**Background**

Garages replace the inner bearing of a car's front hub when it grows noisy or loose. They need a single-row tapered roller bearing, sold as a separable set: the outer ring is pressed into the hub, and the inner ring slides onto a fixed spindle. An opposite bearing and the spindle nut set the play. The hub's seal keeps grease in. The set is a mid-priced replacement part: cost matters, but early failure matters more.

**Goals**

- Survive a 40 kN radial shock without harmful dents, under the usual 4,000 MPa contact limit.
- Last 200 million wheel turns (L10) at an equivalent radial load of 5 kN.
- Tolerate 1 mrad of tilt between the rings at 10 kN, as in hard cornering, without the roller ends digging in.
- Run in grease at up to 1,500 rpm and from -40 to 120 °C.
- The inner ring and its rollers are handled, greased and fitted as one unit that cannot fall apart.

**Constraints**

- ABMA inch series L68100, class 4: bore 34.988 mm (+0.013/0), outside diameter 59.131 mm (+0.025/0), inner ring 16.764 mm wide, outer ring 11.938 mm wide, and 15.875 mm (+0.2/0) over both back faces when seated.
- Loose rings of this series get mixed, so the outer raceway lies at 15.5° to the axis, and the seated width must hold with other rings of the series.
- Spindle: shoulder 45.5 mm in diameter, fillet 3.5 mm. Hub: shoulder bore 53 mm, fillet 1.3 mm, press fit of 0.025 to 0.075 mm.
- 500,000 sets a year.
- The maker is a bearing works. Its lathe tools cannot cut slanting grooves in tight inside corners, and any new press station needs a tool try-out.

**Design reasoning**

**What the wheel asks of the bearing**

The outer ring (cup) turns and the inner ring (cone) stands still. Three cases size the set: the 40 kN shock, long running at 5 kN, and tilt at 10 kN. At 15.5°, radial load also pushes the rings apart. With Y = 0.4/tan 15.5° = 1.44, the shock gives a thrust of 0.5 × 40/1.44 = 13.9 kN, which both back faces must pass on.

**From one apex to a full set of rollers**

1. **One common apex.** Both raceways and all rollers taper to one point on the axis, 105.2 mm above the cone's back face. Surface speeds then match along the whole roller. Parallel rollers would need parallel raceways, whose apexes lie apart, and would scrub at their ends. The cup lies at 15.5°, the cone's raceway at 12.3° and the roller axes at 13.9°, so each roller tapers by 1.6° a side.

2. **Rollers 5.83 to 5.21 mm across and 11 mm long.** The cup's raceway is 12.4 mm long on the slope, and its rounded edges leave about 11.3 mm. The roller's straight side is 10 mm, so all of it is carried. Thicker rollers look stronger, but static rating follows count times diameter, and fewer thick ones fit. One millimetre more would also cut the cone's wall under its small-end relief from 2.2 to 1.2 mm.

3. **Twenty-three rollers.** ISO 76 gives 44 × (1 − 5.52 × cos 15.5°/47.5) × 23 × 10 × 5.52 × cos 15.5° = 47.8 kN. I rate the set at 47 kN. Twenty rollers would reach only 41.6 kN, with little in hand for tilt. Twenty-five would leave cage bars only 0.6 mm wide on their inside, less than the sheet's thickness.

4. **Bearing steel 100Cr6 for rings and rollers, hardened to 60 HRC or more.** At the rating, the worst roller carries 4.08 × 47,000/23/cos 15.5° = 8,650 N. On a straight 10 mm line against the cone, with an effective radius of 2.45 mm and a contact modulus of 114 GPa, the pressure is √(865 × 114,000/(π × 2.45)) ≈ 3,580 MPa.

5. **A crown against tilt.** One milliradian shifts the ends of the 10 mm side by 0.005 mm each. The side is ground with a logarithmic crown that has dropped 0.02 mm at the edge radii, so the ends stay free at 10 kN. The crown raises the estimated peak at the rating to 3,770 MPa, still under 4,000 MPa.

**Keeping the rollers square**

6. **A thrust rib at the large end.** The raceways press at angles 3.2° apart, so sin 3.2° = 5.6% of a roller's load, 480 N at the rating, drives it toward its large end. A 48.5 mm rib stops it. The roller's end is a sphere of 93.9 mm radius, which meets the rib about 1.1 mm above the raceway, in the middle of the rib's face. A flat end would bear on an edge and scrape the grease away.

7. **Room for the grinding wheel.** An undercut in the rib's corner frees both raceway and rib face. No lathe tool here reaches it, so a slanted wheel cuts it before hardening. Its root radius is 0.2 mm. At the small rib, a turned relief 0.15 mm deep does the same job.

**One unit that cannot fall apart**

8. **A cage, not a full ring of rollers.** Twenty-six rollers would fit without a cage and add 13% to the rating. But neighbours would rub with their surfaces running in opposite directions, and nothing would hold them on the cone.

9. **Bars outside the rollers' axes.** On the pitch circle the gap between rollers is only 0.94 mm, too little for a 1 mm bar with play. The cage is therefore a conical shell of 1 mm DC01 steel, its outside 1.8 mm beyond the roller axes. There the bars are 1.7 to 1.8 mm wide outside and about 1.1 mm inside. It stands about 0.8 mm clear of both rings.

10. **Pockets that close outward.** The coined bar faces beside each roller enclose 35°. The mouth narrows from 5.54 to 4.88 mm, about 0.3 mm less than the roller, so no roller falls out. Play is 0.1 mm all round.

11. **A small rib that locks the set.** At 41.4 mm it makes each roller's small end move out 0.72 mm to pass. In the closed cage, while it is centred, a roller can lift only 0.1/sin 17.5° = 0.33 mm. So the cage is made with its small end spread 0.5 mm a side, which lets the rollers out about 0.9 mm, and is closed once the cone is in. That is 0.5/21.5 = 2.3% of strain, which soft steel takes cold. Rollers run nearly 0.4 mm clear of this rib.

**Seats on spindle and hub**

12. **Corners that clear, faces that still bear.** The cone's 3.6 mm bore radius clears the spindle fillet and leaves 228 mm² on the shoulder. At the 47 kN rating the thrust is 0.5 × 47/1.44 = 16.3 kN, so 16,300/228 = 71 MPa. The cup's 1.7 mm radius clears the hub fillet and leaves 233 mm², about 70 MPa. Ordinary forged steels yield above 200 MPa.

13. **Limits that hold the width.** The design width is 15.975 mm, mid-band. Raceway diameters are held to ±0.012 mm, rollers to ±0.005 mm and the rib's place to ±0.02 mm. At worst the width moves 1.80 × 0.012 + 1.83 × 0.012 + 3.74 × 0.005 + 0.21 × 0.02 = 0.07 mm.

**Making 500,000 sets**

- **Cone and cup:** turned from seamless tube in two set-ups, hardened, then ground. Both are plain turned shapes with walls under 7 mm, so tube leaves little to cut and needs no forging dies. Hardening moves the rings, so every face that fits or rolls is ground afterwards. The cone's thrust rib is ground too.
- **Rollers, 11.5 million a year:** cold-headed from wire in one blow, tumbled, hardened, ground on the side and large end, and superfinished. The taper lets them leave the die, and the large end has a 2.4 mm recess from the heading punch.
- **Cage:** blanked from strip, then drawn, pierced, coined and spread in a transfer press; tumbled and phosphated. Pockets come after drawing, so drawing cannot distort them.
- **Bought in:** tube, wire, strip and oil; no finished components.

**Putting it together**

1. Wash and gauge the pieces; take all 23 rollers from one 0.002 mm size group.
2. Nest the spread cage and push each roller into its pocket from inside.
3. Bring the cone in through the cage's large end, until its small rib is past the rollers.
4. Close the cage's small end in a die.
5. Check count, free turning and seated width.
6. Lay the cup on, oil and box.

**Check against the brief**

- **Bore, outside diameter, ring widths, seated width:** met, at 34.988 mm (+0.013/0), 59.131 mm (+0.025/0), 16.764 and 11.938 mm; the seated width is 15.91 to 16.04 mm at worst, within 15.875 to 16.075 mm.
- **Mixing with other rings of the series:** the 15.5° angle is met; the width with series master rings is to be tested, as the raceway diameter is my choice.
- **Fillets and shoulders:** met as drawn, by 0.1 mm at the spindle and 0.4 mm at the hub; the cone's radius still needs a lower limit of 3.5 mm.
- **Press fit:** met in a hub bored 59.081 to 59.106 mm.
- **40 kN shock:** met by calculation without tilt, at 47.8 kN; even at 47 kN the crowned peak is 3,770 MPa against 4,000 MPa. Shock with tilt is open.
- **Life:** to be tested. An estimated dynamic rating of 35 kN gives (35/5)^(10/3) ≈ 650 million turns.
- **Tilt of 1 mrad at 10 kN:** to be tested; the estimated peak is 2,160 MPa with free ends.
- **1,500 rpm, -40 to 120 °C:** to be tested in grease. The cage turns at 0.556 × 1,500 = 830 rpm.
- **One unit:** met on sizes for the whole set, 0.33 mm of lift against 0.72 mm needed. With the cage pushed aside, one roller alone can reach 0.67 mm, so pocket play and closed cage size need limits before release.
- **500,000 sets a year:** to be tested, as the cage's press tools are untried.
- **Cost:** not costed; the piercing and coining tool is still to be priced.

Weak spots still to be settled:

- At the full 47 kN with 0.5 mrad of tilt, the estimated peak is 4,200 MPa, a little over the limit. The peak must be worked out with this tilt at 40 kN, and the crown changed if it passes 4,000 MPa there.
- The cage's pocket station and closing die are new to this shop and need a try-out.
- The undercut wheel's rim must be kept dressed to 0.2 mm, or the root comes out sharp and may crack in the quench. A crack check after hardening must be added.

design.py (build123d, millimetres) builds the pieces and their assembly, and ends with product, the parts list, where each made piece names the folder of its shop programs.

FILE: design.py
from math import asin, cos, degrees, pi, radians, sin, tan

from build123d import *


BEARING_STEEL, CAGE_STEEL = "bearing steel 100Cr6", "steel DC01"

# Standard faces, ABMA inch series L68100, and what class 4 allows over them
BORE, BORE_OVER = 34.988, 0.013  # spindle seat
OUTSIDE, OUTSIDE_OVER = 59.131, 0.025  # hub seat
WIDTH, WIDTH_OVER = 15.875, 0.2  # back face to back face with the cup seated
CONE_W = 16.764
CUP_W = 11.938
CUP_ANGLE = 15.5  # the series' contact angle (e = 0.42), on which its loose cups and cones interchange
STATIC_RATING = 47000  # newtons, radial

# Both raceways and all rollers taper to one apex on the axis, so that they roll without scrubbing
CONE_ANGLE = 12.3
CUP_BORE = 49.5  # the raceway at the back face
ROLLERS = 23
ROLLER_L = 11
TILT = (CUP_ANGLE + CONE_ANGLE) / 2
TAPER = (CUP_ANGLE - CONE_ANGLE) / 2
CUP_Z = WIDTH + WIDTH_OVER / 2 - CUP_W  # the seated cup's front face above the cone's back face, in the middle of the width's band
APEX = CUP_Z + CUP_W + CUP_BORE / 2 / tan(radians(CUP_ANGLE))
MIDDLE = (APEX - CUP_Z - CUP_W / 2) / cos(radians(CUP_ANGLE))  # from the apex to the middle of the cup's raceway, and of the rollers
LARGE_END, SMALL_END = MIDDLE + ROLLER_L / 2, MIDDLE - ROLLER_L / 2

# Roller
ROLLER_D = 2 * LARGE_END * tan(radians(TAPER))  # at the large end
ROLLER_EDGE = 0.5
CROWN, END_DROP = 0.004, 0.02  # the side's logarithmic crown: its factor, and how far it has dropped at each edge radius
END_SPHERE = 0.9 * LARGE_END  # radius of the end that slides on the thrust rib
RECESS_D, RECESS_DEPTH = 2.4, 0.3  # in the large end

# Cone
SMALL_RIB_D = 41.4
THRUST_RIB_D = 48.5
RIB_CONTACT = 1.1  # a roller's end bears so far above the raceway, in the middle of the thrust rib's face
RIB_ANGLE = TILT - degrees(asin((ROLLER_D / 2 - RIB_CONTACT) / END_SPHERE))
RIB_GAP = 0.55  # the rollers run clear of the small rib
RIB_EDGE = 0.3
RELIEF_R, RELIEF_DEPTH = 0.5, 0.15  # the grinding relief at the small rib
UNDERCUT_R, UNDERCUT_ANGLE = 0.2, 35  # in the thrust rib's corner, it frees both the raceway and the rib's face for grinding
SPINDLE_RADIUS = 3.6  # clears a spindle fillet of 3.5
BORE_CHAMFER = 0.8

# Cup
HUB_RADIUS = 1.7  # clears a hub fillet of 0.05 in
CUP_EDGE = 0.5

# Cage
SHEET = 1
CAGE_OUT = 1.8  # its outside lies so far beyond the rollers' axes
CAGE_TOP, CAGE_RIM = 17, 2.6  # above the cone's back face
FLANGE_BORE = 43
BEND = 0.5  # inside the flange
WINDOW_ANGLE = 35  # between the two coined bar faces that hold a roller in
COINED = 1.25  # they end so far beyond the roller's axis
POCKET_PLAY = 0.1  # all round a roller
POCKET_CORNER = 0.3
SPREAD = 0.5  # of the small end, until the cone is in

LEAN, HEADING, REACH = 19.5, 45, 33.8
LIFT = 20  # takes a piece clear of the others


def ray(angle, distance):
    """Radius and height of the point so far along a line from the apex."""
    return Vector(distance * sin(radians(angle)), APEX - distance * cos(radians(angle)))


def level(angle, z, out=0):
    """Radius and height of the point at z on such a line, or on a parallel `out` outside it."""
    return Vector((APEX - z) * tan(radians(angle)) + out / cos(radians(angle)), z)


def roller_radius(z):
    """At z from the large end."""
    return (LARGE_END - z) * tan(radians(TAPER))


def slope(start, angle, radius):
    """The point at that radius on a line that rises outward through `start`."""
    return start + Vector(1, tan(radians(angle))) * (radius - start.X)


def corners(sketch, *points):
    return [sketch.vertices().sort_by_distance(point)[0] for point in points]


# The cone's raceway carries the whole side of a roller: it runs from the undercut to the small rib's relief
RACEWAY_START = ray(CONE_ANGLE, LARGE_END - ROLLER_EDGE)
SMALL_RIB_Z = ray(CONE_ANGLE, SMALL_END).Y + RIB_GAP
RELIEF = level(CONE_ANGLE, SMALL_RIB_Z - RELIEF_R, RELIEF_R - RELIEF_DEPTH)

# The thrust rib's face is a shallow cone, and the undercut's floor falls away from its foot
RIB_CORNER = ray(CONE_ANGLE, LARGE_END)
RIB_FOOT, RIB_TIP = (slope(RIB_CORNER, RIB_ANGLE, radius) for radius in (RIB_CORNER.X + RIB_CONTACT / 2, THRUST_RIB_D / 2))
UNDERCUT = slope(RIB_FOOT, UNDERCUT_ANGLE, RACEWAY_START.X)

# Each roller's place
PITCH = ray(TILT, LARGE_END)
SEATS = [Rot(0, 0, 360 * k / ROLLERS - 90) * Pos(PITCH.X, 0, PITCH.Y) * Rot(0, -TILT, 0) for k in range(ROLLERS)]


def make_cone():
    """The inner ring, on its back face."""
    back, front = (THRUST_RIB_D / 2, 0), (SMALL_RIB_D / 2, CONE_W)
    with BuildPart() as cone:
        with BuildSketch(Plane.XZ) as section:
            Polygon((BORE / 2, 0), back, RIB_TIP, RIB_FOOT, UNDERCUT, RACEWAY_START, level(CONE_ANGLE, RELIEF.Y),
                    (RELIEF.X, SMALL_RIB_Z), (SMALL_RIB_D / 2, SMALL_RIB_Z), front, (BORE / 2, CONE_W), align=None)
            with Locations(RELIEF):
                Circle(RELIEF_R, mode=Mode.SUBTRACT)
            fillet(corners(section, UNDERCUT), UNDERCUT_R)
            fillet(corners(section, (BORE / 2, 0)), SPINDLE_RADIUS)
            fillet(corners(section, back, RIB_TIP, front), RIB_EDGE)
            chamfer(corners(section, (BORE / 2, CONE_W)), BORE_CHAMFER)
        revolve()
    return cone.part


def make_cup():
    """The outer ring, on its front face."""
    throat, mouth = (CUP_BORE / 2, CUP_W), (level(CUP_ANGLE, CUP_Z).X, 0)
    with BuildPart() as cup:
        with BuildSketch(Plane.XZ) as section:
            Polygon(mouth, (OUTSIDE / 2, 0), (OUTSIDE / 2, CUP_W), throat, align=None)
            fillet(corners(section, (OUTSIDE / 2, CUP_W)), HUB_RADIUS)
            fillet(corners(section, throat, mouth, (OUTSIDE / 2, 0)), CUP_EDGE)
        revolve()
    return cup.part


def make_roller():
    """On its large end."""
    # The side is ground with its crown, and drawn straight
    floor, large, small = (RECESS_D / 2 - RECESS_DEPTH, RECESS_DEPTH), (ROLLER_D / 2, 0), (roller_radius(ROLLER_L), ROLLER_L)
    with BuildPart() as roller:
        with BuildSketch(Plane.XZ) as section:
            Polygon((0, RECESS_DEPTH), floor, (RECESS_D / 2, 0), large, small, (0, ROLLER_L), align=None)
            with Locations((0, END_SPHERE)):
                Circle(END_SPHERE, mode=Mode.INTERSECT)
            fillet(corners(section, floor, large, small), ROLLER_EDGE)
        revolve()
    return roller.part


def dish(inset, spread):
    """All that lies within the cage's outside, or within a skin `inset` under it."""
    shoulder = level(TILT, CAGE_TOP - inset, CAGE_OUT - inset) + Vector(spread, 0).rotate(Axis.Z, TILT)
    with BuildPart() as room:
        with BuildSketch(Plane.XZ) as section:
            Polygon((0, CAGE_RIM), level(TILT, CAGE_RIM, CAGE_OUT - inset), shoulder, (0, shoulder.Y), align=None)
            fillet(corners(section, shoulder), BEND + SHEET - inset)
        revolve()
    return room.part


def bar_edge(spread):
    """The two ends of the line at which a bar's coined face ends, in its roller's frame: outward, across, along."""
    half, ends = radians(WINDOW_ANGLE / 2), []
    for z in (-POCKET_PLAY, ROLLER_L + POCKET_PLAY):
        out = spread * ((SEATS[0] * Pos(COINED, 0, z)).position.Z - CAGE_RIM) / (CAGE_TOP - CAGE_RIM)
        ends.append(Vector(COINED + out, (roller_radius(z) + POCKET_PLAY) / cos(half) - COINED * tan(half) + pi * out / ROLLERS, z))
    return ends


def pocket(spread):
    """A trapezoid window, straight at the outside and coined wider toward the inside."""
    large, small = bar_edge(spread)
    with BuildPart() as room:
        for out, wider in ((-COINED, COINED * tan(radians(WINDOW_ANGLE / 2))), (0, 0), (ROLLER_D / 2, 0)):
            with BuildSketch(Plane((large.X + out, 0, large.Z), (0, 1, 0), Vector(0, 1, 0).cross(small - large))) as window:
                Polygon(*((side * (end.Y + wider), end.Z - large.Z) for side, end in ((-1, large), (1, large), (1, small), (-1, small))), align=None)
                fillet(window.vertices(), POCKET_CORNER)
        loft(ruled=True)
    return room.part


def make_cage(spread=0):
    """In the cone's frame. Until it is closed over the rollers, its small end is spread and its bars stand further apart."""
    with BuildPart() as cage:
        add(dish(0, spread))
        add(dish(SHEET, spread), mode=Mode.SUBTRACT)
        Hole(FLANGE_BORE / 2 + spread)
        with Locations(SEATS):
            add(pocket(spread), mode=Mode.SUBTRACT)
    return cage.part


if __name__ == "__main__":
    roller = make_roller()
    rise = (OUTSIDE / 2 - CUP_EDGE) * sin(radians(LEAN)) + CUP_EDGE * (1 - cos(radians(LEAN)))
    leaning = Rot(0, 0, HEADING) * Pos(REACH, 0, rise) * Rot(0, LEAN, 0)
    assembly = Compound(children=[
        Location() * make_cone(),  # Cone-1
        Location() * make_cage(),  # Cage-1
        *[seat * roller for seat in SEATS],  # Roller
        leaning * make_cup(),  # Cup-1
    ])

    swing, chord = -leaning.y_axis.direction, Vector(0, 0, CUP_Z) - leaning.position
    pivot = leaning.position + chord / 2 + swing.cross(chord) / 2 / tan(radians(LEAN / 2))
    rollers = {f"Roller-{k + 1}": seat for k, seat in enumerate(SEATS)}
    rolling = {"drive": "Roller-1", "friction": True, "planet": True}
    spin = sin(radians(CONE_ANGLE)) / sin(radians(TAPER))  # turns of a roller to one turn of the cage
    over_rib = SMALL_RIB_D / 2 - ray(CONE_ANGLE, SMALL_END + ROLLER_EDGE).X
    at = Plane.XZ.from_local_coords  # a point of a piece's section
    bore, outside, side = at((BORE / 2, CONE_W / 2)), at((OUTSIDE / 2, CUP_W / 2)), at((roller_radius(ROLLER_L / 2), ROLLER_L / 2))
    raceway = {"size": [-0.012, 0.012], "position": 0.02, "roundness": 0.003, "taper": 0.002, "ra": 0.15}
    product = {
        "name": "Tapered roller wheel bearing",
        "yearly": 500000,
        "part_of": "front wheel hub of a car",
        "pieces": {
            "Cone": {"folder": "cone", "material": BEARING_STEEL, "finish": "ground steel"},
            "Cup": {"folder": "cup", "material": BEARING_STEEL, "finish": "ground steel"},
            "Roller": {"folder": "roller", "material": BEARING_STEEL, "finish": "polished steel"},
            "Cage": {"folder": "cage", "material": CAGE_STEEL, "finish": "dark grey phosphated steel", "set": True},
        },
        "bodies": {"cone": ["Cone-1"], "cage": ["Cage-1"], "cup": ["Cup-1"], **{name: [name] for name in rollers}},
        "joints": [
            # No pins: the rollers lie in their pockets with play, and the cage rides on them, clear of both rings
            {"name": "cage", "type": "hinge", "on": "cone", "moves": "cage", "at": [0, 0, 0], "axis": [0, 0, 1]},
            *[{"name": name, "type": "hinge", "on": "cage", "moves": name, "at": seat.position, "axis": seat.z_axis.direction}
              for name, seat in rollers.items()],
            {"name": "cup", "type": "turn-slide", "on": "cone", "moves": "cup", "at": pivot, "axis": [0, 0, 1], "about": swing,
             "range": {"slide": [0, LIFT], "turn": [0, LEAN]}, "after": {"cup.slide": LIFT}, "loose": True},
        ],
        # A loaded roller rolls on the cone and pushes the cage along, and the cage takes the other rollers round with it
        "couples": [
            {"follows": "cage", "ratio": 1 / spin, "between": ["Roller-1", "Cone-1"], **rolling},
            *[{"follows": name, "ratio": 1, "between": [name, "Cone-1"], **rolling} for name in list(rollers)[1:]],
        ],
        "order": [
            {"put": ["Cage-1"]},
            *[{"put": [name], "path": [seat.x_axis.direction * -ROLLER_D / 2, [0, 0, -LIFT]]} for name, seat in rollers.items()],
            # Only the rollers' small ends move aside: they tip outward in the spread cage, which is closed once the small rib is past
            {"put": ["Cone-1"], "from": [0, 0, -1], "travel": 2 * LIFT,
             "aside": {name: seat.x_axis.direction * over_rib for name, seat in rollers.items()}},
            {"put": ["Cup-1"], "from": [0, 0, 1], "travel": LIFT},
        ],
        "show": [
            {"move": {"cup.slide": LIFT}, "seconds": 0.6},
            {"move": {"cup.turn": LEAN}, "seconds": 0.7},
            {"move": {"Roller-1": 270 * spin}, "seconds": 3, "steady": True},
            {"move": {"Roller-1": 360 * spin, "cup.slide": 0}, "seconds": 1.5, "steady": True},
        ],
        # Inch-series class 4, with grade 2 rollers from one size group. A taper's limit is on its diameter, from end to end.
        # Raceways, thrust rib and rollers together hold the width within 0.07 of the middle of its band, and each set is gauged
        "tolerances": {
            "Cone": {"datums": [at((THRUST_RIB_D / 2 - 2 * RIB_EDGE, 0)), bore], "features": [
                {"at": bore, "size": [0, BORE_OVER], "ra": 0.8},
                {"at": at(ray(CONE_ANGLE, MIDDLE)), **raceway},
                {"at": at((RIB_FOOT + RIB_TIP) / 2), "place": 0.02, "ra": 0.2}]},
            "Cup": {"datums": [at(((OUTSIDE + CUP_BORE) / 4, CUP_W)), outside], "features": [
                {"at": outside, "size": [0, OUTSIDE_OVER], "ra": 0.4},
                {"at": at((ray(CUP_ANGLE, MIDDLE).X, CUP_W / 2)), **raceway}]},
            "Roller": {"datums": [side], "features": [
                {"at": side, "size": [-0.005, 0.005], "size_group": 0.002, "roundness": 0.0012, "taper": 0.002, "ra": 0.125}]},
        },
        # The rated load goes from the seated cup through the rollers into the cone, and none of it through the cage;
        # it stands here on the most loaded roller, which bears 4.08 times an even share
        "spec": {"grams": 170, "rpm": 1500, "celsius": [-40, 120], "loads": [
            {"on": "Roller-1", "newtons": round(4.08 * STATIC_RATING / ROLLERS / cos(radians(CUP_ANGLE))), "way": -SEATS[0].x_axis.direction}]},
    }
